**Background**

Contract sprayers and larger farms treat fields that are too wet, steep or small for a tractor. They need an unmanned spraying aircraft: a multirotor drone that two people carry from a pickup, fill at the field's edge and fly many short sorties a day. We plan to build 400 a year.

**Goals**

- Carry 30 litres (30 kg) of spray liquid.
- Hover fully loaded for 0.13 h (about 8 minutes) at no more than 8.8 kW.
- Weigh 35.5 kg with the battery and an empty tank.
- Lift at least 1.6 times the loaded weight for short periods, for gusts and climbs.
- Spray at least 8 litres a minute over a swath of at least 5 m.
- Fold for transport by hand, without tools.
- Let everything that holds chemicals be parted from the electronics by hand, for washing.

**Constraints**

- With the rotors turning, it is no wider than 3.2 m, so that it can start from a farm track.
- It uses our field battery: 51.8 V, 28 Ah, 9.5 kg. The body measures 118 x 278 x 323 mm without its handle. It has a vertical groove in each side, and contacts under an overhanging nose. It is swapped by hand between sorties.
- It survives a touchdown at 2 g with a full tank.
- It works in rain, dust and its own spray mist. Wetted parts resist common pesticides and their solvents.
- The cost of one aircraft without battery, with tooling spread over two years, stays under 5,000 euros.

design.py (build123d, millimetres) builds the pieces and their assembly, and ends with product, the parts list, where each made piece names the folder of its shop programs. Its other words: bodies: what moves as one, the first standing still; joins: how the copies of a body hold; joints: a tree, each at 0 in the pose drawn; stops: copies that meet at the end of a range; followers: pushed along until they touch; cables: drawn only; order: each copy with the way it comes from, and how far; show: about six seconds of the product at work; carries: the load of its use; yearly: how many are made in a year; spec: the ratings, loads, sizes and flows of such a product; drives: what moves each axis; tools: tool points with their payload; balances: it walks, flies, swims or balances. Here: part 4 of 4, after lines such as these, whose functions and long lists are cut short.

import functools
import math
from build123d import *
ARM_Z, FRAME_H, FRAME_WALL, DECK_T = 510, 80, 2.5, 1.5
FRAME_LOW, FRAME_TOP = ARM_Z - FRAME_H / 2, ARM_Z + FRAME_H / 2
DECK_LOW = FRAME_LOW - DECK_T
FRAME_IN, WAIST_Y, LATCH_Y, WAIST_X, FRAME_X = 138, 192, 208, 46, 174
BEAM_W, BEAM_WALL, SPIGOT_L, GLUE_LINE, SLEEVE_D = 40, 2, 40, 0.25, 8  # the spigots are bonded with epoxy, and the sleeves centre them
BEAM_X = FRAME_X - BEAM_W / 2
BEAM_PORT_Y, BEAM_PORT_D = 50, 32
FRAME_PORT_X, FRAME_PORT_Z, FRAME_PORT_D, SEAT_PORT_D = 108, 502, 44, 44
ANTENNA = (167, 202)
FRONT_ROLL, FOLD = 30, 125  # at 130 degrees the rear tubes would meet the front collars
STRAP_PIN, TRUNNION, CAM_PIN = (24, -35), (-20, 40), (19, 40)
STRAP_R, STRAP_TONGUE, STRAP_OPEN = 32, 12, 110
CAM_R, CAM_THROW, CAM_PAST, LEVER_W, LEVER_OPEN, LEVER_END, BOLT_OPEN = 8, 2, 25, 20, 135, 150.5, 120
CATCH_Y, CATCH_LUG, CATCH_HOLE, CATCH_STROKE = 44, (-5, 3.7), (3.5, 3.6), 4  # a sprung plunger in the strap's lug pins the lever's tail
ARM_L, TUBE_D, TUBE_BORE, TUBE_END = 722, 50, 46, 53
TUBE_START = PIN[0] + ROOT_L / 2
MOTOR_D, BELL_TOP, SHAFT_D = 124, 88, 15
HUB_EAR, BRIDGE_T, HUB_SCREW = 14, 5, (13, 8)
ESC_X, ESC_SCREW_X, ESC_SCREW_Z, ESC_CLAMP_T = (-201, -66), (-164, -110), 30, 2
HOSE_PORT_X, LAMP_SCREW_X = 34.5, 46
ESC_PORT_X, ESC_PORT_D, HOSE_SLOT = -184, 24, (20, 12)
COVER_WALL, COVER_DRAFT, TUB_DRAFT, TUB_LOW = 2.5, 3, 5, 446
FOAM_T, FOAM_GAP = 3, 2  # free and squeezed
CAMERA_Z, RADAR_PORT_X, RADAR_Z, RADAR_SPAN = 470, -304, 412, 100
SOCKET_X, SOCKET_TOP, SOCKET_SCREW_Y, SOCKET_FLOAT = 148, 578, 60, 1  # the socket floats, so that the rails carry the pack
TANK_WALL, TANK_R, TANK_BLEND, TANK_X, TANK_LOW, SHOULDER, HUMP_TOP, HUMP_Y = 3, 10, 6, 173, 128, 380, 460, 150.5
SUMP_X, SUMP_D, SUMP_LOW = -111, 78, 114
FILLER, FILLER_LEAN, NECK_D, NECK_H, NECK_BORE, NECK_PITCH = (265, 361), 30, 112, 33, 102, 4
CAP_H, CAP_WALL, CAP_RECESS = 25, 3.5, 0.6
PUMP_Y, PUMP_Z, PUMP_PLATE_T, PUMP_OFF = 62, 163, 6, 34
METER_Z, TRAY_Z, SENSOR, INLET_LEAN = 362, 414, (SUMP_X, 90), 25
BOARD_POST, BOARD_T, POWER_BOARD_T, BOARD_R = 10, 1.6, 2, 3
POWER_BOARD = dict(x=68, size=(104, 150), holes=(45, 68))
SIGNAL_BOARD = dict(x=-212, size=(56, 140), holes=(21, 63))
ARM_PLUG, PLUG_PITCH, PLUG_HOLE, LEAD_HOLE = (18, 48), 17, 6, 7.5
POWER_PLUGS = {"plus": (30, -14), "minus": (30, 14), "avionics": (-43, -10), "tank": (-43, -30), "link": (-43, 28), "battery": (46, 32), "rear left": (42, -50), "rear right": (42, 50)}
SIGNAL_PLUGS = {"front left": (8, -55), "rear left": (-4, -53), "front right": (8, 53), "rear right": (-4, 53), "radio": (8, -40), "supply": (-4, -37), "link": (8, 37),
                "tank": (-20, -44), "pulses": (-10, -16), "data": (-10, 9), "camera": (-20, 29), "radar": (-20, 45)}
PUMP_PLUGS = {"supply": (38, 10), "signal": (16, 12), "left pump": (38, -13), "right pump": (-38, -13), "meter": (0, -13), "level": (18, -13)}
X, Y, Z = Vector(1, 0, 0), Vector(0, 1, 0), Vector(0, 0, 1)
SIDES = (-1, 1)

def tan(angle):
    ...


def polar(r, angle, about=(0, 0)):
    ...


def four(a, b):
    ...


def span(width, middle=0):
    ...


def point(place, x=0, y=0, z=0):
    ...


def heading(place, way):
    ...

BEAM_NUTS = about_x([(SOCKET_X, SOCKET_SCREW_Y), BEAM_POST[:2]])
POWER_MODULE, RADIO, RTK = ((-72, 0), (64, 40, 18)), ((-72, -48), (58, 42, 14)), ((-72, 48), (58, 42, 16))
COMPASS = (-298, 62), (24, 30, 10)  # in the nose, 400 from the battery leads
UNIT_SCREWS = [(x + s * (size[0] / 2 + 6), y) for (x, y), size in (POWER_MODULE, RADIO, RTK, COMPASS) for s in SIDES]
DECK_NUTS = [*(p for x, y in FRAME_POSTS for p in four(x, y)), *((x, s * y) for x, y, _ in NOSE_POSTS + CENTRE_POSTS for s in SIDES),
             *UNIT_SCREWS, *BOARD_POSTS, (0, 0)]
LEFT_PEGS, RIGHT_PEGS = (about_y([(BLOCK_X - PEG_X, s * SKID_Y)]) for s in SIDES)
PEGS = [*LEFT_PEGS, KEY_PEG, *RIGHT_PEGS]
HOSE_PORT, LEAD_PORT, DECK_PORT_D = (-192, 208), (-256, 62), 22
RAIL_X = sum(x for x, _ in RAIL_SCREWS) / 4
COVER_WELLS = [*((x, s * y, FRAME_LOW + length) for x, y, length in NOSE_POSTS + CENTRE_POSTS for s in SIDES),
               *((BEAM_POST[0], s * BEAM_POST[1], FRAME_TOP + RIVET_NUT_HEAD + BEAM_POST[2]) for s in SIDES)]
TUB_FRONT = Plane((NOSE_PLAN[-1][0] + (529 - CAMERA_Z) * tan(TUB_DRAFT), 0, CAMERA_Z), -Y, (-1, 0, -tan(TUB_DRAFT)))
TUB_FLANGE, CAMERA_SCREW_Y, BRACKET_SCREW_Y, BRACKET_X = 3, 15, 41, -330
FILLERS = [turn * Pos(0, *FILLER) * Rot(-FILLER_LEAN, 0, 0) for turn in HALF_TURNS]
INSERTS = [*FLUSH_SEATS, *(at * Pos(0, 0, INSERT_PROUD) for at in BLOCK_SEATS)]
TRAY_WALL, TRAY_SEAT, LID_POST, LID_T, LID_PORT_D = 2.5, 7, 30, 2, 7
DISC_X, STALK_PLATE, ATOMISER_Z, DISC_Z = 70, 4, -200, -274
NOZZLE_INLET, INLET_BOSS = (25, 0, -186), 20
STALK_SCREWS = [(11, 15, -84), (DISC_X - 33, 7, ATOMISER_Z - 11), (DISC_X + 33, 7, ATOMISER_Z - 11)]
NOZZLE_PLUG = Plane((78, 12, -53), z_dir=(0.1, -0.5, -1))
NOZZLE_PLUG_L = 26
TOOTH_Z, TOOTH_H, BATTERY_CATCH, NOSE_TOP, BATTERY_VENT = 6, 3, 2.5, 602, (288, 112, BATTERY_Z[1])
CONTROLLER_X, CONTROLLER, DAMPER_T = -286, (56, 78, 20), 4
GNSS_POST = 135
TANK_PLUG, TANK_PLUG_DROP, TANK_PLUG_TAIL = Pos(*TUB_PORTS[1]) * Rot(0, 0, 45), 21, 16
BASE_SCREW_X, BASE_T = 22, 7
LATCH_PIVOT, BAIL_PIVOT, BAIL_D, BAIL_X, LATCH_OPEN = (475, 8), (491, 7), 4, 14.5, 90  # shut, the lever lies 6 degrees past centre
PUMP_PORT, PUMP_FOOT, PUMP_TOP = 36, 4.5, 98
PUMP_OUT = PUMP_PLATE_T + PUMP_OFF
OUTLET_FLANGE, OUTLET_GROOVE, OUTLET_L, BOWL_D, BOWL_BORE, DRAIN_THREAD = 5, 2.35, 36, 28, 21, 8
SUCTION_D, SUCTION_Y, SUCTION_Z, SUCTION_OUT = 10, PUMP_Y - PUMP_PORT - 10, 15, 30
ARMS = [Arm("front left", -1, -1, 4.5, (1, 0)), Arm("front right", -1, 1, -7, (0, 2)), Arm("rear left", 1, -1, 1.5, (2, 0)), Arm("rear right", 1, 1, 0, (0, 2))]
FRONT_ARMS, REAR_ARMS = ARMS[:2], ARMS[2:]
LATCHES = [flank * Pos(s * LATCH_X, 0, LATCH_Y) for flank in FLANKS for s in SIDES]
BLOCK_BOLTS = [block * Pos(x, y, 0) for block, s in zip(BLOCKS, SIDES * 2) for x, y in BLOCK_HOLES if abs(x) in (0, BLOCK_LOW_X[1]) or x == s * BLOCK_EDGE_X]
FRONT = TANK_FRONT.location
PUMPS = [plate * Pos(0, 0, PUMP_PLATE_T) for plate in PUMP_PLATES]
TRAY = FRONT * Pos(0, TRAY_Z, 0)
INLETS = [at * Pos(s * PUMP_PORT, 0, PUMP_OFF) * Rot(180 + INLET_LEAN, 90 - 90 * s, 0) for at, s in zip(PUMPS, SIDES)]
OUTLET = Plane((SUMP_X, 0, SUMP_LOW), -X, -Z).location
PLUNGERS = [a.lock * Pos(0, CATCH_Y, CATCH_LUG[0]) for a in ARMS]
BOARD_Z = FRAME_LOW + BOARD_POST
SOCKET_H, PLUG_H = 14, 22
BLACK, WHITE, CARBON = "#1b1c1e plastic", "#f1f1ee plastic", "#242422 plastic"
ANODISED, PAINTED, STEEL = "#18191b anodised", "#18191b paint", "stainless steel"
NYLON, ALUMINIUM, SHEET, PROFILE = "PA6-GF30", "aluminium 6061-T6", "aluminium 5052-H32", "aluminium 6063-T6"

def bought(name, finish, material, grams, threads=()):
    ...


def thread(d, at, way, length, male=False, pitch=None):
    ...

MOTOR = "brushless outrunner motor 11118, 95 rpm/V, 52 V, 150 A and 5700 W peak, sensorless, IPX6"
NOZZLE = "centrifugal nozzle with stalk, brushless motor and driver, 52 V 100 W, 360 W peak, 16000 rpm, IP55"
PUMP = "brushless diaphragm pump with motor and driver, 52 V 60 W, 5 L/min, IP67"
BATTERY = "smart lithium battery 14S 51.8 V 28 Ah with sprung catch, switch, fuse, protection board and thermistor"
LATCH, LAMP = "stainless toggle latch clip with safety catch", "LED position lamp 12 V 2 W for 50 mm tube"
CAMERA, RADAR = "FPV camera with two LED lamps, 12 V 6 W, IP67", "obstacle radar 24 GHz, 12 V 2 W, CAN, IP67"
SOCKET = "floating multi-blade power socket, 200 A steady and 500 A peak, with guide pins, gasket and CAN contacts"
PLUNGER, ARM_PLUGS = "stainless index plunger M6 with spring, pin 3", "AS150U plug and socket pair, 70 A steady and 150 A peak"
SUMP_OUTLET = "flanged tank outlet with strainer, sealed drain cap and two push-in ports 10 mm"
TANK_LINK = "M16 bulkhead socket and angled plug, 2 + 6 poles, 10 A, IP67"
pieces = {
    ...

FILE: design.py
    "Motor winding": bought(MOTOR, "copper", "copper", 90),
    "Motor bearing outer ring": bought(MOTOR, "steel", "steel", 20),
    "Motor bearing inner ring": bought(MOTOR, "steel", "steel", 10),
    "Motor rotor": bought(MOTOR, ANODISED, "aluminium", 200, [thread(4, (y, x, BELL_TOP), -Z, 10) for x, y in four(*HUB_SCREW)]),
    "Motor magnets": bought(MOTOR, "steel", "steel", 220),
    "Speed controller": bought("potted speed controller (ESC) 14S 52 V 150 A, throttle by PWM only, CAN telemetry, with lamp output", ANODISED, "aluminium", 300,
                               [thread(3, (x, s * TUBE_D / 2, ESC_SCREW_Z), Y * -s, 8) for s in SIDES for x in ESC_SCREW_X]),
    "Lamp lens": bought(LAMP, "clear", "PC", 22, [thread(3, (LAMP_SCREW_X - TUBE_END, s * (TUBE_BORE / 2 - 0.1), 0), Y * -s, 6.9) for s in SIDES]),
    "Lamp LED": bought(LAMP, "white plastic", "aluminium", 5),
    "Nozzle stalk": bought(NOZZLE, BLACK, NYLON, 150, [thread(8, Vector(NOZZLE_INLET) - Z * INLET_BOSS, Z, 8),
                                                       *(thread(4, (x, s * y, z), Y * -s, 7) for s in SIDES for x, y, z in STALK_SCREWS)]),
    "Nozzle motor": bought(NOZZLE, ANODISED, "aluminium", 150),
    "Nozzle disc": bought(NOZZLE, BLACK, "acetal (POM)", 30),
    "Nozzle plug": bought("sealed M12 in-line cable plug and socket, T-coded, 63 V 12 A", BLACK, "TPU", 10),
    "Anti-drip valve": bought("diaphragm check valve M8, opens at 0.5 bar", BLACK, "PP", 3, [thread(8, (0, 0, 0), Z, 7, True)]),
    "Camera": bought(CAMERA, BLACK, "PC", 70, [thread(3, (s * CAMERA_SCREW_Y, 6, 0), Z, 8) for s in SIDES]),
    "Headlamp": bought(CAMERA, "#f2efdc plastic", "PC", 2),
    "Radar": bought(RADAR, BLACK, "PC", 100, [thread(4, (0, s * RADAR_SPAN / 2, 0), Y * -s, 10) for s in SIDES]),
    "Radar window": bought(RADAR, "#77756f plastic", "PC", 4),
    "RTK antenna": bought("helical RTK antenna with bulkhead base", BLACK, "ASA", 35, [thread(8, (0, 0, 0), -Z, 12, True), *(thread(3, (s * BASE_SCREW_X, 0, 0), Z, BASE_T) for s in SIDES)]),
    "Whip antenna": bought("2.4 GHz whip antenna with bulkhead base", BLACK, "ASA", 14, [thread(8, (0, 0, 0), -Z, 12, True)]),
    "Arm socket": bought(ARM_PLUGS, BLACK, "PA6", 16),
    "Arm plug": bought(ARM_PLUGS, BLACK, "PA6", 19),
    "Arm fuse": bought("bolt-down fuse 125 A, 70 V DC, with two board terminals to solder", BLACK, "PA6", 15),
    "Tank socket": bought(TANK_LINK, BLACK, "PA6", 8, [thread(16, (0, 0, 0), Z, 8, True, 1.5)]),
    "Tank plug": bought(TANK_LINK, BLACK, "PA6", 12),
    "Tank socket nut": bought("thin lock nut M16 x 1.5", BLACK, "PA6", 0.8, [thread(16, (0, 0, 0), Z, 4, False, 1.5)]),
    "Damping pad": bought("self-adhesive damping foam pad", "grey foam", "foam", 3),
    "Flight controller": bought("agricultural flight controller with IMU and barometer, 5 V 3 W", "#3a4654 paint", "aluminium", 90),
    "Power module": bought("power module, 52 V in, 12 V 4 A and 5 V 3 A out", ANODISED, "aluminium", 60),
    "Radio receiver": bought("2.4 GHz radio, data and video link, 12 V 4 W", ANODISED, "aluminium", 50),
    "RTK receiver": bought("dual-antenna RTK receiver, 5 V 2 W", ANODISED, "aluminium", 55),
    "GNSS receiver": bought("GNSS receiver, 5 V 0.4 W", "white plastic", "ABS", 35, [thread(4, (0, 0, 0), -Z, 6, True)]),
    "Compass": bought("three-axis compass, 5 V 0.1 W", BLACK, "ABS", 10),
    "Battery socket": bought(SOCKET, BLACK, NYLON, 60),
    "Socket contact": bought(SOCKET, "brass", "copper", 28),
    "Guide pin": bought(SOCKET, STEEL, STEEL, 6),
    "Socket gasket": bought(SOCKET, "black foam", "foam", 0.6),
    "Battery": bought(BATTERY, "#c3c6c9 plastic", "PC-ABS", 9440, [thread(8, BATTERY_VENT, -Z, 10)]),
    "Battery handle": bought(BATTERY, BLACK, NYLON, 55),
    "Battery switch panel": bought(BATTERY, BLACK, "PC", 5),
    "Battery vent": bought(BATTERY, BLACK, "PC", 1.5, [thread(8, (0, 0, 0), -Z, 8, True)]),
    "Battery catch": bought(BATTERY, "#c3c6c9 paint", "zinc", 26),
    "Latch base": bought(LATCH, STEEL, STEEL, 18),
    "Latch lever": bought(LATCH, STEEL, STEEL, 30),
    "Latch bail": bought(LATCH, STEEL, STEEL, 12),
    "Latch keeper": bought("stainless toggle latch keeper", STEEL, STEEL, 14),
    "Pump": bought(PUMP, BLACK, NYLON, 310),
    "Pump shaft": bought(PUMP, "steel", STEEL, 80),
    "Pump elbow": bought("push-in stem elbow 10 to 8 mm", BLACK, "acetal (POM)", 6),
    "Inlet elbow": bought("push-in stem elbow 10 to 10 mm", BLACK, "acetal (POM)", 6),
    "Tank outlet": bought(SUMP_OUTLET, BLACK, "PP", 24, [thread(BOWL_D, (0, 0, OUTLET_L), -Z, DRAIN_THREAD + 3, True, 2)]),
    "Drain cap": bought(SUMP_OUTLET, BLACK, "PP", 6, [thread(BOWL_D, (0, 0, OUTLET_L), -Z, DRAIN_THREAD, False, 2)]),
    "Strainer": bought(SUMP_OUTLET, "#d9d6c8 plastic", "PP", 3),
    "Vent valve": bought("two-way umbrella and duckbill valve 18 mm, relieves at 0.05 bar", "black rubber", "rubber FKM", 0.5),
    "Flow meter": bought("two-channel flow meter, 5 V 0.5 W, IP67", BLACK, "PP", 90),
    "Level sensor": bought("ultrasonic level sensor, 5 V 0.2 W, IP67", BLACK, "PP", 25),
}


def copies(name, count=1, group=0):
    """The copies of a piece that belong to one group of that many."""
    return [f"{name}-{group * count + i + 1}" for i in range(count)]


def one(name, index=0):
    return f"{name}-{index + 1}"


def put(names, way=Z, travel=60):
    return {"put": [names] if isinstance(names, str) else names, "from": way, "travel": travel}


def put_by(names, *moves):
    return {"put": names, "path": list(moves)}


def group(name, steps, way=Z, travel=120):
    return [{"group": name, "steps": steps}, put("@" + name, way, travel)]


ROTOR_RPM, DISC_RPM, PUMP_RPM = 3000, 16000, 3000
PARKED = -18  # the rear rotors are turned so far that their blades pass the folded front arms
bodies, joins, joints, stops, followers, drives = {"tank": []}, [], [], [], [], []


def joint(name, on, moves, at, axis, kind="hinge", **more):
    bodies[name] = moves
    joints.append({"name": name, "type": kind, "on": on, "moves": name, "at": at, "axis": axis, **more})


def drive(name, fixed, moving, rated, peak, rpm):
    drives.append({"joint": name, "by": [fixed, moving], "rated": rated, "peak": peak, "speed": 6 * rpm, "brake": False})


def unlocked(arm, steps=4):
    """The first of the moves that open an arm's collar."""
    return {f"{arm.name} {part}": move for part, move in [("plunger", CATCH_STROKE), ("lever", LEVER_OPEN), ("bolt", BOLT_OPEN), ("strap", STRAP_OPEN)][:steps]}


def blades_of(arm):
    return copies("CW propeller blade" if arm.hand > 0 else "CCW propeller blade", 2, arm.sx > 0)


def motor_of(k):
    """The fixed and the turning copies of one motor."""
    return ([one("Motor base", k), one("Motor stator", k), *copies("Motor winding", 2, k), *copies("Motor bearing outer ring", 2, k)],
            [one("Motor rotor", k), one("Motor magnets", k), *copies("Motor bearing inner ring", 2, k)])


LATCHES_OPEN = {f"{part} {k + 1}": LATCH_OPEN for k in range(4) for part in ("latch", "bail")}
FRAME_COPIES = {
    "Side frame": 2, "Front beam": 1, "Rear beam": 1, "Tub limiter": 2, "Guide limiter": 6, "Beam bolt": 8, "Short beam bolt": 4, "Beam nut": 12, "Beam sleeve": 12,
    "Beam grommet": 4, "Frame grommet": 4, "Seat grommet": 4, "Deck": 1, "Deck nut": 39, "Deck grommet": 4, "Bay vent": 1, "Frame post": 12, "Frame screw": 12,
    "Wide peg": 3, "Narrow peg": 2, "Peg screw": 5, "Carry handle": 2, "Handle screw": 4, "Handle nut": 4, "Left battery guide": 1, "Right battery guide": 1,
    "Battery rail": 2, "Rail screw": 8, "Front left hinge base": 1, "Front right hinge base": 1, "Rear left hinge base": 1, "Rear right hinge base": 1,
    "Hinge dowel": 8, "Hinge screw": 16, "Strap pin": 4, "Nose tub": 1, "Tub grommet": 1, "Tank socket": 1, "Tank socket nut": 1, "Tank plug": 1, "Nose cover": 1,
    "Centre cover": 1, "Rim tape": 1, "Seam tape": 1, "Sill seal": 1, "Short cover post": 2, "Cover post": 6, "Long cover post": 3, "Beam post": 2,
    "Cover screw": 12, "Camera": 1, "Headlamp": 2, "Camera screw": 2, "Radar bracket": 1, "Bracket screw": 2, "Bracket nut": 2, "Radar": 1, "Radar window": 1,
    "Radar screw": 2, "RTK antenna": 2, "Whip antenna": 2, "Base screw": 4, "Antenna nut": 4, "Board post": 8, "Power board": 1, "Signal board": 1, "Board screw": 8,
    "Arm socket": 4, "Arm plug": 4, "Arm fuse": 4, "Damping pad": 1, "Flight controller": 1, "Power module": 1, "Radio receiver": 1, "RTK receiver": 1, "Compass": 1,
    "Unit screw": 8, "GNSS receiver": 1, "Battery socket": 1, "Socket contact": 2, "Guide pin": 2, "Socket gasket": 1, "Rivet nut": 4, "Socket limiter": 2,
    "Socket screw": 2, "Latch base": 4, "Latch screw": 8,
}
joint("frame", "tank", [copy for name, count in FRAME_COPIES.items() for copy in copies(name, count)], (*LEFT_PEGS[0], DECK_LOW), Z, "slide",
      range=[0, 80], after=LATCHES_OPEN, comes_out=True, holds_by="hand")  # unlatched and unplugged, it is lifted off by its handles
for k, at in enumerate(LATCHES):
    clip = [one("Latch lever", k), one("Latch base", k)]
    joint(f"latch {k + 1}", "frame", clip[:1], point(at, 0, *LATCH_PIVOT), heading(at, X), range=[0, LATCH_OPEN], holds_by=clip)
    joint(f"bail {k + 1}", f"latch {k + 1}", [one("Latch bail", k)], point(at, 0, *BAIL_PIVOT), heading(at, -X), range=[0, LATCH_OPEN])
    followers.append({"joint": f"bail {k + 1}", "between": [one("Latch bail", k), one("Latch keeper", k), one("Keeper bolt", 2 * k + 1)], "pushed": True})
    stops += [{"joint": f"latch {k + 1}", "at": end, "between": clip} for end in (0, LATCH_OPEN)]
for k, a in enumerate(ARMS):
    n, along = a.name, heading(a.lock, X)
    folded_first = {f"{FRONT_ARMS[k - 2].name} arm": FOLD, f"{n} rotor": PARKED} if a.sx > 0 else {}
    joint(f"{n} bolt", "frame", [one("Trunnion", k), one("Eye bolt", k), one("Eye bolt nut", k)], point(a.lock, 0, *TRUNNION), along, range=[0, BOLT_OPEN], after=unlocked(a, 2), holds_by="hand")
    joint(f"{n} lever", f"{n} bolt", [one("Cam lever", k), one("Cam pin", k)], point(a.lock, 0, *CAM_PIN), along, range=[0, LEVER_END], after=unlocked(a, 1), holds_by=[one("Cam lever", k), one("Lock strap", k)])
    joint(f"{n} strap", "frame", [one("Lock strap", k), one("Plunger body", k)], point(a.lock, 0, *STRAP_PIN), -along, range=[0, STRAP_OPEN], after=unlocked(a, 3), holds_by=[one("Cam lever", k), one("Lock strap", k)])
    joint(f"{n} plunger", f"{n} strap", [one("Plunger pin", k)], PLUNGERS[k].position, heading(a.lock, -Z), "slide", range=[0, CATCH_STROKE], holds_by=[one("Plunger pin", k), one("Plunger body", k)])
    nozzle = [one("Blind grommet", k)] if a.sx < 0 else [*(one(name, k - 2) for name in ("Nozzle stalk", "Nozzle motor", "Nozzle plug", "Hose grommet", "Anti-drip valve")),
                                                         *copies("Nozzle screw", 4, k - 2), *copies("Stalk screw", 6, k - 2)]
    carried = [*(one(name, k) for name in ("Arm root", "Arm tube", "Motor mount", "Speed controller", "Controller pad", "Controller clamp", "Lamp lens", "Lamp LED", "Root pin", "Harness bush")),
               *(one(name, k) for name in ("Fold pin", "Thrust washer", "Presser bush", "Disc springs", "Fold washer", "Fold nut")), *copies("Index screw", 2, k),
               *motor_of(k)[0], *copies("Motor screw", 4, k), *copies("Clamp screw", 2, k), *copies("Controller screw", 4, k), *copies("Lamp screw", 2, k), *nozzle]
    joint(f"{n} arm", "frame", carried, a.pin.position, heading(a.pin, Z * a.hand), range=[0, FOLD], after={**folded_first, **unlocked(a)}, holds_by=[one("Lock strap", k), one("Arm tube", k)])
    base = one(f"{n.capitalize()} hinge base")
    stops += [{"joint": f"{n} arm", "at": 0, "between": [one("Arm tube", k), base]}, {"joint": f"{n} arm", "at": FOLD, "between": [one("Arm root", k), base]},
              {"joint": f"{n} strap", "at": STRAP_OPEN, "between": [one("Lock strap", k), base]}, {"joint": f"{n} bolt", "at": BOLT_OPEN, "between": [one("Eye bolt nut", k), base]},
              *({"joint": f"{n} lever", "at": end, "between": [one("Cam lever", k), one("Lock strap", k)]} for end in (0, LEVER_END))]
    turning = [*motor_of(k)[1], one("Hub", k), one("Hub bridge", k), *copies("Hub screw", 4, k), *copies("Pivot bush", 2, k), *copies("Pivot bolt", 2, k),
               *copies("Wave washer", 2, k), *copies("Friction washer", 4, k)]
    joint(f"{n} rotor", f"{n} arm", turning, point(a.tip, z=BELL_TOP), Z * -a.hand)
    drive(f"{n} rotor", one("Motor stator", k), one("Motor magnets", k), 8, 15, ROTOR_RPM)  # the peak is what the controller's 150 A give
    for i, (s, copy) in enumerate(zip(SIDES, blades_of(a))):
        joint(f"{n} blade {i + 1}", f"{n} rotor", [copy], a.blades[i].position, Z * -s, range=[-a.blade_turns[i], 180 - a.blade_turns[i]], holds_by=[one("Friction washer", 4 * k + 2 * i + 1), copy])
    joins += [[one("Arm root", k), one("Arm tube", k), "glue"], [one("Motor mount", k), one("Arm tube", k), "clamp"],
              [one("Controller clamp", k), one("Arm tube", k), "clamp"],  # the squeezed pad draws it tight, not its screws
              [one("Strap pin", k), base, "press"], [one("Cam pin", k), one("Cam lever", k), "press"], [one("Controller pad", k), one("Arm tube", k), "glue"],
              [one("Lamp LED", k), one("Lamp lens", k), "glue"], [one("Arm socket", k), "Power board-1", "solder"], [one("Arm fuse", k), "Power board-1", "solder"], [one("Root pin", k), one("Arm root", k), "press"],
              [one("Harness bush", k), one("Arm root", k), "press"], *([copy, one("Side frame", k % 2), "press"] for copy in copies("Hinge dowel", 2, k))]
for k, side in enumerate(("left", "right")):
    joint(f"{side} nozzle disc", f"rear {side} arm", [one("Nozzle disc", k)], point(REAR_ARMS[k].tip, DISC_X, 0, DISC_Z), Z)
    drive(f"{side} nozzle disc", one("Nozzle motor", k), one("Nozzle disc", k), 0.06, 0.2, DISC_RPM)
    joint(f"{side} pump", "tank", [one("Pump shaft", k)], point(PUMPS[k], 0, 50, PUMP_OFF), Z)
    drive(f"{side} pump", one("Pump", k), one("Pump shaft", k), 0.18, 0.35, PUMP_RPM)
    joint(f"{side} cap", "tank", [one("Filler cap", k), one("Cap gasket", k), one("Vent valve", k)], FILLERS[k].position, heading(FILLERS[k], Z), "screw",
          pitch=NECK_PITCH, range=[0, 360 * (CAP_H - CAP_WALL - FOAM_GAP) / NECK_PITCH], comes_out=True)
    joins += [*([one("Side frame", k), beam, "glue"] for beam in ("Front beam-1", "Rear beam-1")), [one("Cap gasket", k), one("Filler cap", k), "press"],
              [one("Vent valve", k), one("Filler cap", k), "snap"], [one("Filler neck", k), "Tank-1", "weld"],
              *([one(name, k), one("Pump", k), "press"] for name in ("Pump elbow", "Inlet elbow"))]  # the port's collet holds the elbow
joint("battery", "frame", ["Battery-1", "Battery handle-1", "Battery switch panel-1", "Battery vent-1"], (RAIL_X, 0, FRAME_TOP), Z, "slide",
      range=[0, 280], after={"battery catch": BATTERY_CATCH}, comes_out=True, holds_by=["Battery catch-1", "Guide pin-1"])
stops += [{"joint": "battery", "at": 0, "between": ["Battery-1", "Battery rail-1"]}, {"joint": "frame", "at": 0, "between": ["Deck-1", "Leg block-1"]}]
joint("battery catch", "battery", ["Battery catch-1"], (SOCKET_X + 6, 0, NOSE_TOP - 5), X, "slide", range=[0, BATTERY_CATCH], holds_by=["Battery catch-1", "Battery-1"])
joint("drain cap", "tank", ["Drain cap-1", "Strainer-1"], point(OUTLET, z=OUTLET_L), -Z, "screw", pitch=2, range=[0, 180 * DRAIN_THREAD], comes_out=True)
joins += [*([copy, "Tank-1", "press"] for copy in copies("Tank insert", len(INSERTS))), *([copy, "Board tray-1", "press"] for copy in copies("Tray insert", 2)),  # melted in
          *([copy, "Deck-1", "press"] for copy in copies("Deck nut", len(DECK_NUTS))), *([copy, "Rear beam-1", "crimp"] for copy in copies("Rivet nut", len(BEAM_NUTS))),
          ["Rim tape-1", "Rear beam-1", "glue"], ["Seam tape-1", "Centre cover-1", "glue"], ["Sill seal-1", "Deck-1", "glue"], ["Tray gasket-1", "Tray lid-1", "glue"],
          ["Damping pad-1", "Deck-1", "glue"], ["Flight controller-1", "Damping pad-1", "glue"], ["Battery switch panel-1", "Battery-1", "glue"]]


def tank_steps():
    steps = [put("Tank-1"), *(put(one("Tank insert", i), heading(at, Z), 20) for i, at in enumerate(INSERTS)),
             *(put(one("Filler neck", k), heading(at, Z)) for k, at in enumerate(FILLERS))]
    for k in range(2):
        out = Y * SIDES[k]
        for b in (2 * k, 2 * k + 1):
            nuts = [*copies("Block nut", 5, b), *copies("Block nut", 2, len(BLOCK_BOLTS) // 2 + b)]
            steps += group(f"inner block {b + 1}", [put(one("Leg block", 2 * b + 1)), put(nuts, -out, 20)])
        steps += [put(one("Skid", k), out, 200), put([one("Leg block", 4 * k), one("Leg block", 4 * k + 2)], out, 20),
                  put([*copies("Block bolt", 10, k), *copies("Tank screw", 4, k)], out, 70)]
    steps += [put(copies("Skid saddle", 4), -Z), put(copies("Saddle screw", 8), -Z), put("Level sensor-1", -Z), put(copies("Sensor screw", 2), -Z),
              put("Outlet seal-1", -Z), put(["Tank outlet-1", "Drain cap-1", "Strainer-1"], -Z), put(copies("Outlet screw", 2), -Z),
              put(copies("Pump plate", 2), -X), put(copies("Plate screw", 4), -X)]
    for k in range(2):
        steps += group(f"pump {k + 1}", [put([one("Pump", k), one("Pump shaft", k)]), put(one("Pump elbow", k), Y * SIDES[k]), put(one("Inlet elbow", k), Y * -SIDES[k])], -X)
    lid = [put("Tray lid-1"), put(copies("Lid grommet", len(PUMP_PLUGS)), -X), put("Tray gasket-1", X)]
    box = [put("Board tray-1"), put(copies("Tray insert", 2), -X), put("Pump board-1", -X), put(copies("Lid post", 2), -X), *group("lid", lid, -X), put(copies("Lid screw", 2), -X)]
    return [*steps, put(copies("Pump screw", 8), -X), put("Flow meter-1", -X), *group("pump board", box, -X), put(copies("Fitting screw", 4), -X)]


def side_steps(k):
    out, steps = Y * SIDES[k], [put(one("Side frame", k)), *(put(copies("Beam sleeve", 6, k)[i::2], X * s, 40) for i, s in enumerate(SIDES))]
    for i in (k, k + 2):
        along = heading(ARMS[i].seat, X)
        steps += [put(one("Frame grommet", i), -out, 20), put([one("Seat grommet", i), *copies("Hinge dowel", 2, i)], along),
                  put(one(f"{ARMS[i].name.capitalize()} hinge base"), along), put(copies("Hinge screw", 4, i), along, 150)]
    levers, bails = copies("Latch lever", 2, k), copies("Latch bail", 2, k)
    return [*steps, put([*copies("Latch base", 2, k), *levers, *bails], out), {**put(copies("Latch screw", 4, k), out), "aside": dict.fromkeys(levers + bails, Z * -60)},  # with the levers swung down
            put([one("RTK antenna", k), one("Whip antenna", k), one("Carry handle", k)]), put([*(one("Handle screw", i) for i in (k, k + 2)), *copies("Base screw", 2, k)]),
            put([one(name, i) for name in ("Handle nut", "Antenna nut") for i in (k, k + 2)], -Z, 90)]


def airframe_steps():
    deck = [put("Deck-1"), put(copies("Deck nut", len(DECK_NUTS)), -Z),
            put([*copies("Frame post", 12), *copies("Board post", 8), *copies("Deck grommet", 4), "Bay vent-1"]),
            put([*copies("Wide peg", 3), *copies("Narrow peg", 2), "Sill seal-1"], -Z), put(copies("Peg screw", len(PEGS))),
            *group("power board", [put("Power board-1"), *(put([one("Arm socket", k), one("Arm plug", k), one("Arm fuse", k)]) for k in range(4))]),
            put(["Signal board-1", "Power module-1", "Radio receiver-1", "RTK receiver-1", "Compass-1", "Damping pad-1"]),
            put([*copies("Board screw", 8), *copies("Unit screw", len(UNIT_SCREWS)), "Flight controller-1"]),
            put([*copies("Short cover post", 2), *copies("Cover post", 6), *copies("Long cover post", 3)]), put("GNSS receiver-1")]
    nose = [put("Nose tub-1"), put(["Tub grommet-1", "Tank socket-1", "Tank plug-1"], -Z), put("Tank socket nut-1"),
            put(["Camera-1", *copies("Headlamp", 2)], -X), put(copies("Camera screw", 2), -TUB_FRONT.z_dir),
            put("Radar bracket-1", -Z), put(copies("Bracket screw", 2)), put(copies("Bracket nut", 2), -Z),
            put(["Radar-1", "Radar window-1"], -Z), put("Radar screw-1", -Y), put("Radar screw-2", Y)]
    return [*group("left side", side_steps(0)), *group("front beam", [put("Front beam-1"), put(copies("Beam grommet", 2), -X), put(copies("Beam grommet", 2, 1), X)], Y),
            *group("rear beam", [put("Rear beam-1"), put(copies("Rivet nut", len(BEAM_NUTS)))], Y), *group("right side", side_steps(1), Y),
            *(step for k, side in enumerate(("Left", "Right")) for step in
              group(f"guide {k + 1}", [put(f"{side} battery guide-1"), put(one("Battery rail", k), Y * -SIDES[k]), put(copies("Rail screw", 4, k), Y * SIDES[k])], X - Y * SIDES[k])),
            put(copies("Guide limiter", 6), X, 20), put(copies("Beam bolt", 6), X, 70), put(copies("Beam nut", 6, 1), -X, 25),
            put(["Battery socket-1", "Socket gasket-1", *copies("Socket contact", 2), *copies("Guide pin", 2)]), put(copies("Socket limiter", 2)),
            put([*copies("Socket screw", 2), *copies("Beam post", 2)]),
            *group("deck", deck, -Z, 200), put(copies("Frame screw", 12)), *group("nose", nose, -X, 200),
            put(copies("Tub limiter", 2), -X, 20), put([*copies("Beam bolt", 2, 3), *copies("Short beam bolt", 4)], -X, 70), put(copies("Beam nut", 6), X, 20), put("Rim tape-1", Z, 120)]


def arm_steps(k):
    a = ARMS[k]
    along, left, pin, lock = heading(a.tip, X), heading(a.tip, Y), heading(a.pin, Z), heading(a.lock, Y)
    steps = [put(one("Arm tube", k)), put(one("Arm root", k), -along), put(one("Root pin", k), -Z), put(one("Harness bush", k), -along),
             put(one("Controller pad", k)), put(one("Hose grommet" if a.sx > 0 else "Blind grommet", k % 2), -Z),
             put(one("Motor mount", k), along, 120), put(copies("Clamp screw", 2, k), left),
             put(sum(motor_of(k), [])), put(copies("Motor screw", 4, k), -Z), put(one("Speed controller", k)), put(one("Controller clamp", k), -Z, 80),
             put([one("Lamp lens", k), one("Lamp LED", k)], along),
             *(put([*copies("Controller screw", 2, 2 * k + i), one("Lamp screw", 2 * k + i), one("Index screw", 2 * k + i)], left * s) for i, s in enumerate(SIDES))]
    if a.sx > 0:
        steps += [put([one(f"Nozzle {part}", k - 2) for part in ("stalk", "motor", "disc")], -Z), put(one("Nozzle plug", k - 2), along), put(one("Anti-drip valve", k - 2), -Z, 15),
                  *(put(copies("Stalk screw", 3, 2 * k - 4 + i), left * s) for i, s in enumerate(SIDES)),
                  *(put_by(copies("Nozzle screw", 4, k - 2)[i::2], Z * -12, left * 40 * s) for i, s in enumerate(SIDES))]
    return [{"group": f"arm {k + 1}", "steps": steps}, put_by([f"@arm {k + 1}"], along * 25, lock * 90),
            put(one("Thrust washer", k), lock, 30), put(one("Presser bush", k), heading(a.root, -Z), 20), put(one("Fold pin", k), pin, 90),
            *(put(one(name, k), -pin, 22) for name in ("Disc springs", "Fold washer", "Fold nut")),
            put(one("Lock strap", k), lock), put([one("Strap pin", k), one("Trunnion", k)], along, 30), put(one("Eye bolt", k), lock), put(one("Eye bolt nut", k), -lock, 20),
            put(one("Cam lever", k), lock), put(one("Cam pin", k), along, 30), put([one("Plunger body", k), one("Plunger pin", k)], -pin, 20)]


def propeller_steps(k):
    washers = copies("Friction washer", 4, k)
    return [put(one("Hub", k)), put([*copies("Hub screw", 4, k), *copies("Pivot bush", 2, k)]), put(copies("Wave washer", 2, k)), put(washers[::2]),
            put(blades_of(ARMS[k])), put(washers[1::2]), put(one("Hub bridge", k)), put(copies("Pivot bolt", 2, k))]


order = [*tank_steps(), *group("airframe", [*airframe_steps(), *(step for k in range(4) for step in arm_steps(k))], Z, 300)]
for k, at in enumerate(LATCHES):
    order += [{**put(one("Latch keeper", k), heading(at, Z), 25), "aside": {one("Latch bail", k): Z * 40}}, put(copies("Keeper bolt", 2, k), heading(at, Z), 70)]
order += [put("Centre cover-1", Z, 120), put("Seam tape-1", Z, 120), put("Nose cover-1", Z, 120), put(copies("Cover screw", len(COVER_WELLS))), *(step for k in range(4) for step in propeller_steps(k))]
for k, at in enumerate(FILLERS):
    order += group(f"cap {k + 1}", [put(one("Filler cap", k)), put([one("Cap gasket", k), one("Vent valve", k)], heading(at, -Z))], heading(at, Z), 25)
order.append(put([*bodies["battery"], "Battery catch-1"], Z, 350))  # the guide pins' cones push the catch back


def cable(d, *way, finish="black rubber", radius=None):
    """A cable along its corners, each rounded. A name among them is the body that carries the points after it."""
    body, stations = "frame", []
    for entry in way:
        if isinstance(entry, str):
            body = entry
        else:
            stations.append((body, Vector(entry)))
    legs = [b - a for (_, a), (_, b) in zip(stations, stations[1:])]
    ways = [leg.normalized() for leg in (legs[0], *legs, legs[-1])]
    halves = [tan(a.get_angle(b) / 2) for a, b in zip(ways, ways[1:])]
    room = [math.inf, *((leg.length - 1) / (a + b + 1e-6) for leg, a, b in zip(legs, halves, halves[1:])), math.inf]
    through = []
    for k, (body, at) in enumerate(stations):
        back = halves[k] * min(radius or 6 * d, room[k], room[k + 1])
        through += [[body, at - ways[k] * back, ways[k]], [body, at + ways[k + 1] * back, ways[k + 1]]] if back > 1 else [[body, at, ways[k]]]
    return {"d": d, "finish": finish, "through": through}


def hose(d, *way, radius=None):
    return cable(d, *way, finish="clear", radius=radius)


def riser(x, y, low, high):
    return [(x, y, low), (x, y, high)]


def power_plug(name, high):
    x, y = POWER_PLUGS[name]
    return riser(POWER_BOARD["x"] + x, y, BOARD_Z + POWER_BOARD_T, high)


def signal_plug(name, high):
    x, y = SIGNAL_PLUGS[name]
    return riser(SIGNAL_BOARD["x"] + x, y, BOARD_Z + BOARD_T, high)


def pump_plug(name, out):
    return ["tank", *(point(TRAY, *PUMP_PLUGS[name], z) for z in (TRAY_SEAT + BOARD_T, out))]


def unit_plug(unit, x, y, high):
    (u, v), size = unit
    return riser(u + x, v + y, FRAME_LOW + size[2], high)


def controller_plug(socket, high):
    x, z = CONTROLLER_X + CONTROLLER[0] / 2, FRAME_LOW + DAMPER_T + 9.5
    return [(x - 4, 14 * socket, z), *riser(x + 11, 14 * socket, z, high)]


def beam_port(side, lane):
    """From the nose bay back through the front beam, on one of six lanes."""
    y, z = polar(8, 60 * lane, (BEAM_PORT_Y, ARM_Z))
    return [(x, side * y, z) for x in span(BEAM_W + 8, -BEAM_X)]


def fold_way(arm, u, v):
    """Out through the corner seat and the fold joint, u toward the pin and v above the tube's axis.
    Tied in the arm's root, each line slides through the frame's grommets, and its bow pays out the 55 to 95 that the fold takes."""
    return [*(point(arm.seat, x, arm.hand * u, v) for x in (-55, 0)), f"{arm.name} arm", point(arm.seat, TUBE_START, arm.hand * u, v)]


def frame_port(arm, u, v, start):
    return [(arm.sx * (FRAME_PORT_X - u), arm.sy * y, FRAME_PORT_Z + v) for y in (start, FRAME_IN + 10)]


def to_controller(arm, u, v, start):
    return [*frame_port(arm, u, v, start), *fold_way(arm, u, v), *(point(arm.tip, ESC_PORT_X, arm.hand * u, z) for z in (v, TUBE_D / 2))]

def arm_cables(a):
    carried, bow = f"{a.name} arm", BOW_Z
    for s, finish in zip(SIDES, ("black rubber", RED)):
        u, y = -7 * s * a.sx, 102 + 4 * s
        plug = riser(POWER_BOARD["x"] + a.sx * ARM_PLUG[0] + s * PLUG_PITCH / 2, a.sy * ARM_PLUG[1], BOARD_Z + POWER_BOARD_T + SOCKET_H + PLUG_H, bow)
        yield cable(6, *plug, *[(-10, a.sy * y, bow)] * (a.sx < 0), (a.sx * (FRAME_PORT_X - u), a.sy * y, bow), *to_controller(a, u, 0, y), finish=finish)
    port = beam_port(a.sy, 5 if a.sx < 0 else 0)
    bay = [(-118, *port[1][1:]), (-118, a.sy * 48, bow - 12), (-FRAME_PORT_X, a.sy * 88, bow - 12)] if a.sx < 0 else [(-50, a.sy * 60, ARM_Z), (20, a.sy * 88, bow - 12), (FRAME_PORT_X, a.sy * 88, bow - 12)]
    yield cable(4, *signal_plug(a.name, port[0][2]), *port, *bay, *to_controller(a, 0, -6, 88))
    for y in (-8, 0, 8):
        yield cable(5, carried, point(a.tip, ESC_X[1], y, 36), point(a.tip, 1.5 - MOTOR_D / 2, y, 36))
    yield cable(3, carried, *(point(a.tip, x, 0, z) for x, z in ((ESC_PORT_X + 6, TUBE_D / 2), (ESC_PORT_X + 6, 12), (TUBE_END, 12))), radius=10)
    unit, high = (RTK, 528) if a.sx < 0 else (RADIO, 536)
    yield cable(2.5, *unit_plug(unit, 26 * a.sx, 14 * a.sx + 3 * a.sy, high), (-20 if a.sx > 0 else -104, a.sy * 80, high), *frame_port(a, 0, 13, 94),
                *riser(a.sx * ANTENNA[0], a.sy * ANTENNA[1], ARM_Z + 12, FRAME_TOP - 12))


def nozzle_lines(a):
    def tip(*points):
        return [point(a.tip, x, a.hand * y, z) for x, y, z in points]

    def plug(*heights):
        return [point(a.tip * NOZZLE_PLUG.location, z=z) for z in heights]

    x, y = HOSE_PORT[0], a.sy * HOSE_PORT[1]
    yield cable(4, *power_plug(a.name, BOW_Z - 22), (FRAME_PORT_X + 7, a.sy * 88, BOW_Z - 22), *frame_port(a, -7, -10, 88), *fold_way(a, -7, -10), *tip((HOSE_PORT_X - 60, -4.5, -10), (HOSE_PORT_X, -4.5, -10), (HOSE_PORT_X, -4.5, -38)), *plug(-17, 0))
    yield cable(4, f"{a.name} arm", *plug(NOZZLE_PLUG_L, NOZZLE_PLUG_L + 16), *tip((46, 0, -92), (38, 0, -70), (22, 0, -70)))
    waves = [(u, a.sy * v, z) for u, v, z in ((-120, 180, 477), (-58, 149, 523), (0, 181, 477), (58, 149, 523), (112, 178, 477))]
    yield hose(8, "tank", *(point(FRONT, -a.sy * 24, METER_Z, out) for out in (30, 72)), (-245, a.sy * 84, 396), "frame", (x, a.sy * 130, 424), *riser(x, y, 424, 494), *waves,
               *fold_way(a, 10, -7), *tip((-120, 10, -7), (-60, 3, 2), (HOSE_PORT_X, 3, 2), (HOSE_PORT_X, 3, -34), (56, 24, -62), (46, 24, -112), (26, 21, -140), (NOZZLE_INLET[0], 0, -166), (NOZZLE_INLET[0], 0, NOZZLE_INLET[2] - 11)), radius=25)


def pump_lines(side, name, bow):
    """Suction hose, delivery hose and lead of one pump; the delivery hoses cross in front of the pumps."""
    x, y, inlet = -TANK_X - PUMP_OUT, side * PUMP_Y, INLETS[side > 0]
    drop = (PUMP_Z - SUMP_LOW + SUCTION_Z) / math.cos(math.radians(INLET_LEAN))
    yield hose(SUCTION_D, "tank", point(OUTLET, SUCTION_OUT - 14, side * SUCTION_Y, SUCTION_Z), point(inlet, 10, drop), point(inlet, 10, 14), radius=40)
    yield hose(8, "tank", *riser(x, y + side * (PUMP_PORT + 10), PUMP_Z + 14, PUMP_Z + 45), *((u, side * v, z) for u, v, z in bow),
               *(point(FRONT, side * across, METER_Z, 16) for across in (106, 44)), radius=200)
    yield cable(4, *pump_plug(name, 56), (x - 16, side * 44, 350), *riser(x, y, 290, PUMP_Z + PUMP_TOP - 4), radius=13)


RED = "#b3221c plastic"
BOW_Z = 578  # the top of the leads' slack bows under the covers
RADAR_BACK, LEAD_X, LEAD_Y = BRACKET_X + 8, *LEAD_PORT
# Rails
#   51.8 V: battery, its switch and fuse, socket, two 25 mm2 leads, power board; 170 A in loaded hover, 440 A for seconds
#   51.8 V, fused on the power board: power module 3 A, pump board 7 A, each nozzle 10 A
#   12 V 4 A: power module to the signal board, and from its 2 A fuse to radio, camera with headlamps, and radar
#   5 V 3 A: power module to the flight controller, and from it to the RTK receiver, the GNSS receiver and the compass
#   5 V 0.5 A: converter on the pump board, to flow meter and level sensor;  12 V 0.2 A: each speed controller to its lamp
# Motors and sensors
#   rotor motors, 43 A hovering and 110 A peak: speed controller (150 A in each of three phase leads); 125 A fuse on the power board, AS150U and two 8 mm2 leads; pulses from the signal board, CAN back to it
#   nozzle motors, 2 A and 7 A peak: own drivers; three-core lead from the power board, pulses by its link to the signal board
#   pumps, 1.2 A: own drivers; three-core lead from the pump board;  flow meter and level sensor: pump board, tank lead, signal board
#   radar, and the battery's monitor by the link: CAN;  radio: SBUS and a two-way serial line to the flight controller;  camera: video to the radio;  antennas: coaxial leads to radio and RTK receiver
# Lift: at 70 kg each rotor hovers at 2170 rpm and 7.9 N m; at its peak torque it lifts 1.9 times its share
# Stop: no button and no brakes. Disarming shuts the signal board's buffer, resistors hold its lines low, and every driver, which takes throttle only from these, stops; the battery's switch cuts all rails
cables = [
    *(cable(11, (BEAM_X - 17, POWER_PLUGS[pole][1], 564), *power_plug(pole, 564)[::-1], finish=finish) for pole, finish in (("plus", RED), ("minus", "black rubber"))),
    cable(3, *power_plug("battery", 564), (BEAM_X - 17, POWER_PLUGS["battery"][1], 564)),
    cable(4, *power_plug("avionics", 506), *unit_plug(POWER_MODULE, 28, -10, 506)[::-1]),
    cable(4, *signal_plug("supply", ARM_Z), *beam_port(-1, 3), *unit_plug(POWER_MODULE, -28, -12, ARM_Z)[::-1]),
    cable(4, *controller_plug(-2, 517), *beam_port(-1, 2), *unit_plug(POWER_MODULE, -28, 4, 517)[::-1]),
    cable(4, *signal_plug("radio", 503), *beam_port(-1, 4), *unit_plug(RADIO, -25, 2, 503)[::-1]),
    cable(4, *signal_plug("link", 503), *beam_port(1, 4), (-20, 46, 503), *power_plug("link", 503)[::-1]),
    cable(4, *controller_plug(2, 517), *beam_port(1, 2), (-80, 46, 517), *unit_plug(RTK, 25, 6, 517)[::-1]),
    cable(4, *controller_plug(1, 512), *beam_port(1, 3), (-100, 20, ARM_Z), *riser(-18, 8, ARM_Z, FRAME_LOW + GNSS_POST)),
    cable(4, *controller_plug(-1, 509), *signal_plug("pulses", 509)[::-1]),
    cable(4, *controller_plug(0, 509), *signal_plug("data", 509)[::-1]),
    cable(4, *(TUB_FRONT.from_local_coords((0, 6, -back)) for back in (0, 22)), (-326, 0, 502), (-270, 40, 502), *signal_plug("camera", 502)[::-1]),
    cable(4, (RADAR_BACK, 0, 428), *riser(RADAR_PORT_X, 0, 428, 456), *riser(LEAD_X, LEAD_Y, 456, 504), *signal_plug("radar", 504)[::-1], radius=13),
    cable(3, *riser(CONTROLLER_X - 12, 30, FRAME_LOW + DAMPER_T + CONTROLLER[2], 512), *unit_plug(COMPASS, 0, 3, 512)[::-1]),
    cable(4, *riser(LEAD_X, -LEAD_Y - 4, TUB_LOW + 8, 517), *beam_port(-1, 1), (-20, -50, 517), *power_plug("tank", 517)[::-1]),
    cable(4, *riser(LEAD_X, 4 - LEAD_Y, TUB_LOW + 8, 505), *signal_plug("tank", 505)[::-1]),
    cable(4, *pump_plug("supply", 56), "frame", *(point(TANK_PLUG, TANK_PLUG_TAIL + x, -2.1, -TANK_PLUG_DROP) for x in (4, 0))),
    cable(4, *pump_plug("signal", 54), "frame", *(point(TANK_PLUG, TANK_PLUG_TAIL + x, 2.1, -TANK_PLUG_DROP) for x in (8, 0)), radius=13),
    cable(4, *pump_plug("meter", 56), *(point(FRONT, 0, METER_Z, out) for out in (56, 28)), radius=13),
    cable(4, *pump_plug("level", 56), *(point(FRONT, *p) for p in ((10, 370, 56), (10, 330, 56), (0, 280, 9), (0, TANK_LOW - 8, 9), (-SENSOR[1], TANK_LOW - 8, -10))),
          (SENSOR[0] - 15.5, SENSOR[1], TANK_LOW - 8), radius=13),
    *pump_lines(-1, "left pump", [(-236, 104, 254), (-288, 20, 264), (-280, -50, 268), (-240, -98, 305)]),
    *pump_lines(1, "right pump", [(-232, 102, 262), (-276, 20, 296), (-268, -66, 304), (-232, -114, 326)]),
    *(line for a in ARMS for line in arm_cables(a)),
    *(line for a in REAR_ARMS for line in nozzle_lines(a)),
]

SPIN = 1440
BLADE_JOINTS = {f"{a.name} blade {i + 1}": 90 - a.blade_turns[i] for a in ARMS for i in range(2)}
product = {
    "name": "Agricultural spraying quadcopter drone, 30 L",
    "yearly": 400,
    "pieces": pieces, "bodies": bodies, "joins": joins, "joints": joints, "stops": stops, "followers": followers, "drives": drives, "cables": cables, "order": order,
    "balances": True,
    "tools": [{"on": "Tank-1", "at": (0, 0, TANK_LOW + TANK_WALL), "payload_kg": 30}],
    "carries": [{"on": ["Tank-1"], "newtons": 300}],
    "show": [{"move": BLADE_JOINTS, "seconds": 1}, {"light": True, "seconds": 0.3}, {"move": {d["joint"]: SPIN for d in drives}, "seconds": 3, "steady": True},
             {"move": {**dict.fromkeys(BLADE_JOINTS, 0), **{f"{a.name} rotor": SPIN + PARKED for a in REAR_ARMS}}, "seconds": 0.8},
             *({"move": {name: angle for a in ARMS for name, angle in unlocked(a, steps).items()}, "seconds": 0.3} for steps in (1, 2, 3, 4)),
             {"move": {f"{a.name} arm": FOLD for a in FRONT_ARMS}, "seconds": 0.9}, {"move": {f"{a.name} strap": 0 for a in FRONT_ARMS}, "seconds": 0.2},
             {"move": {f"{a.name} arm": FOLD for a in REAR_ARMS}, "seconds": 0.9}],
    "spec": {"grams": 35500, "volts": 51.8, "watts": 8800, "run_hours": 0.13,
             # From the fillers to the outlet; hoses lead on through pumps and flow meter to the nozzles, at up to 3.5 bar
             "flows": [{"of": "water", "bar": 0, "in": point(at, z=NECK_H - 5), "out": point(OUTLET, 10, s * SUCTION_Y, SUCTION_Z), "bore": 4} for at, s in zip(FILLERS, SIDES)]},
}
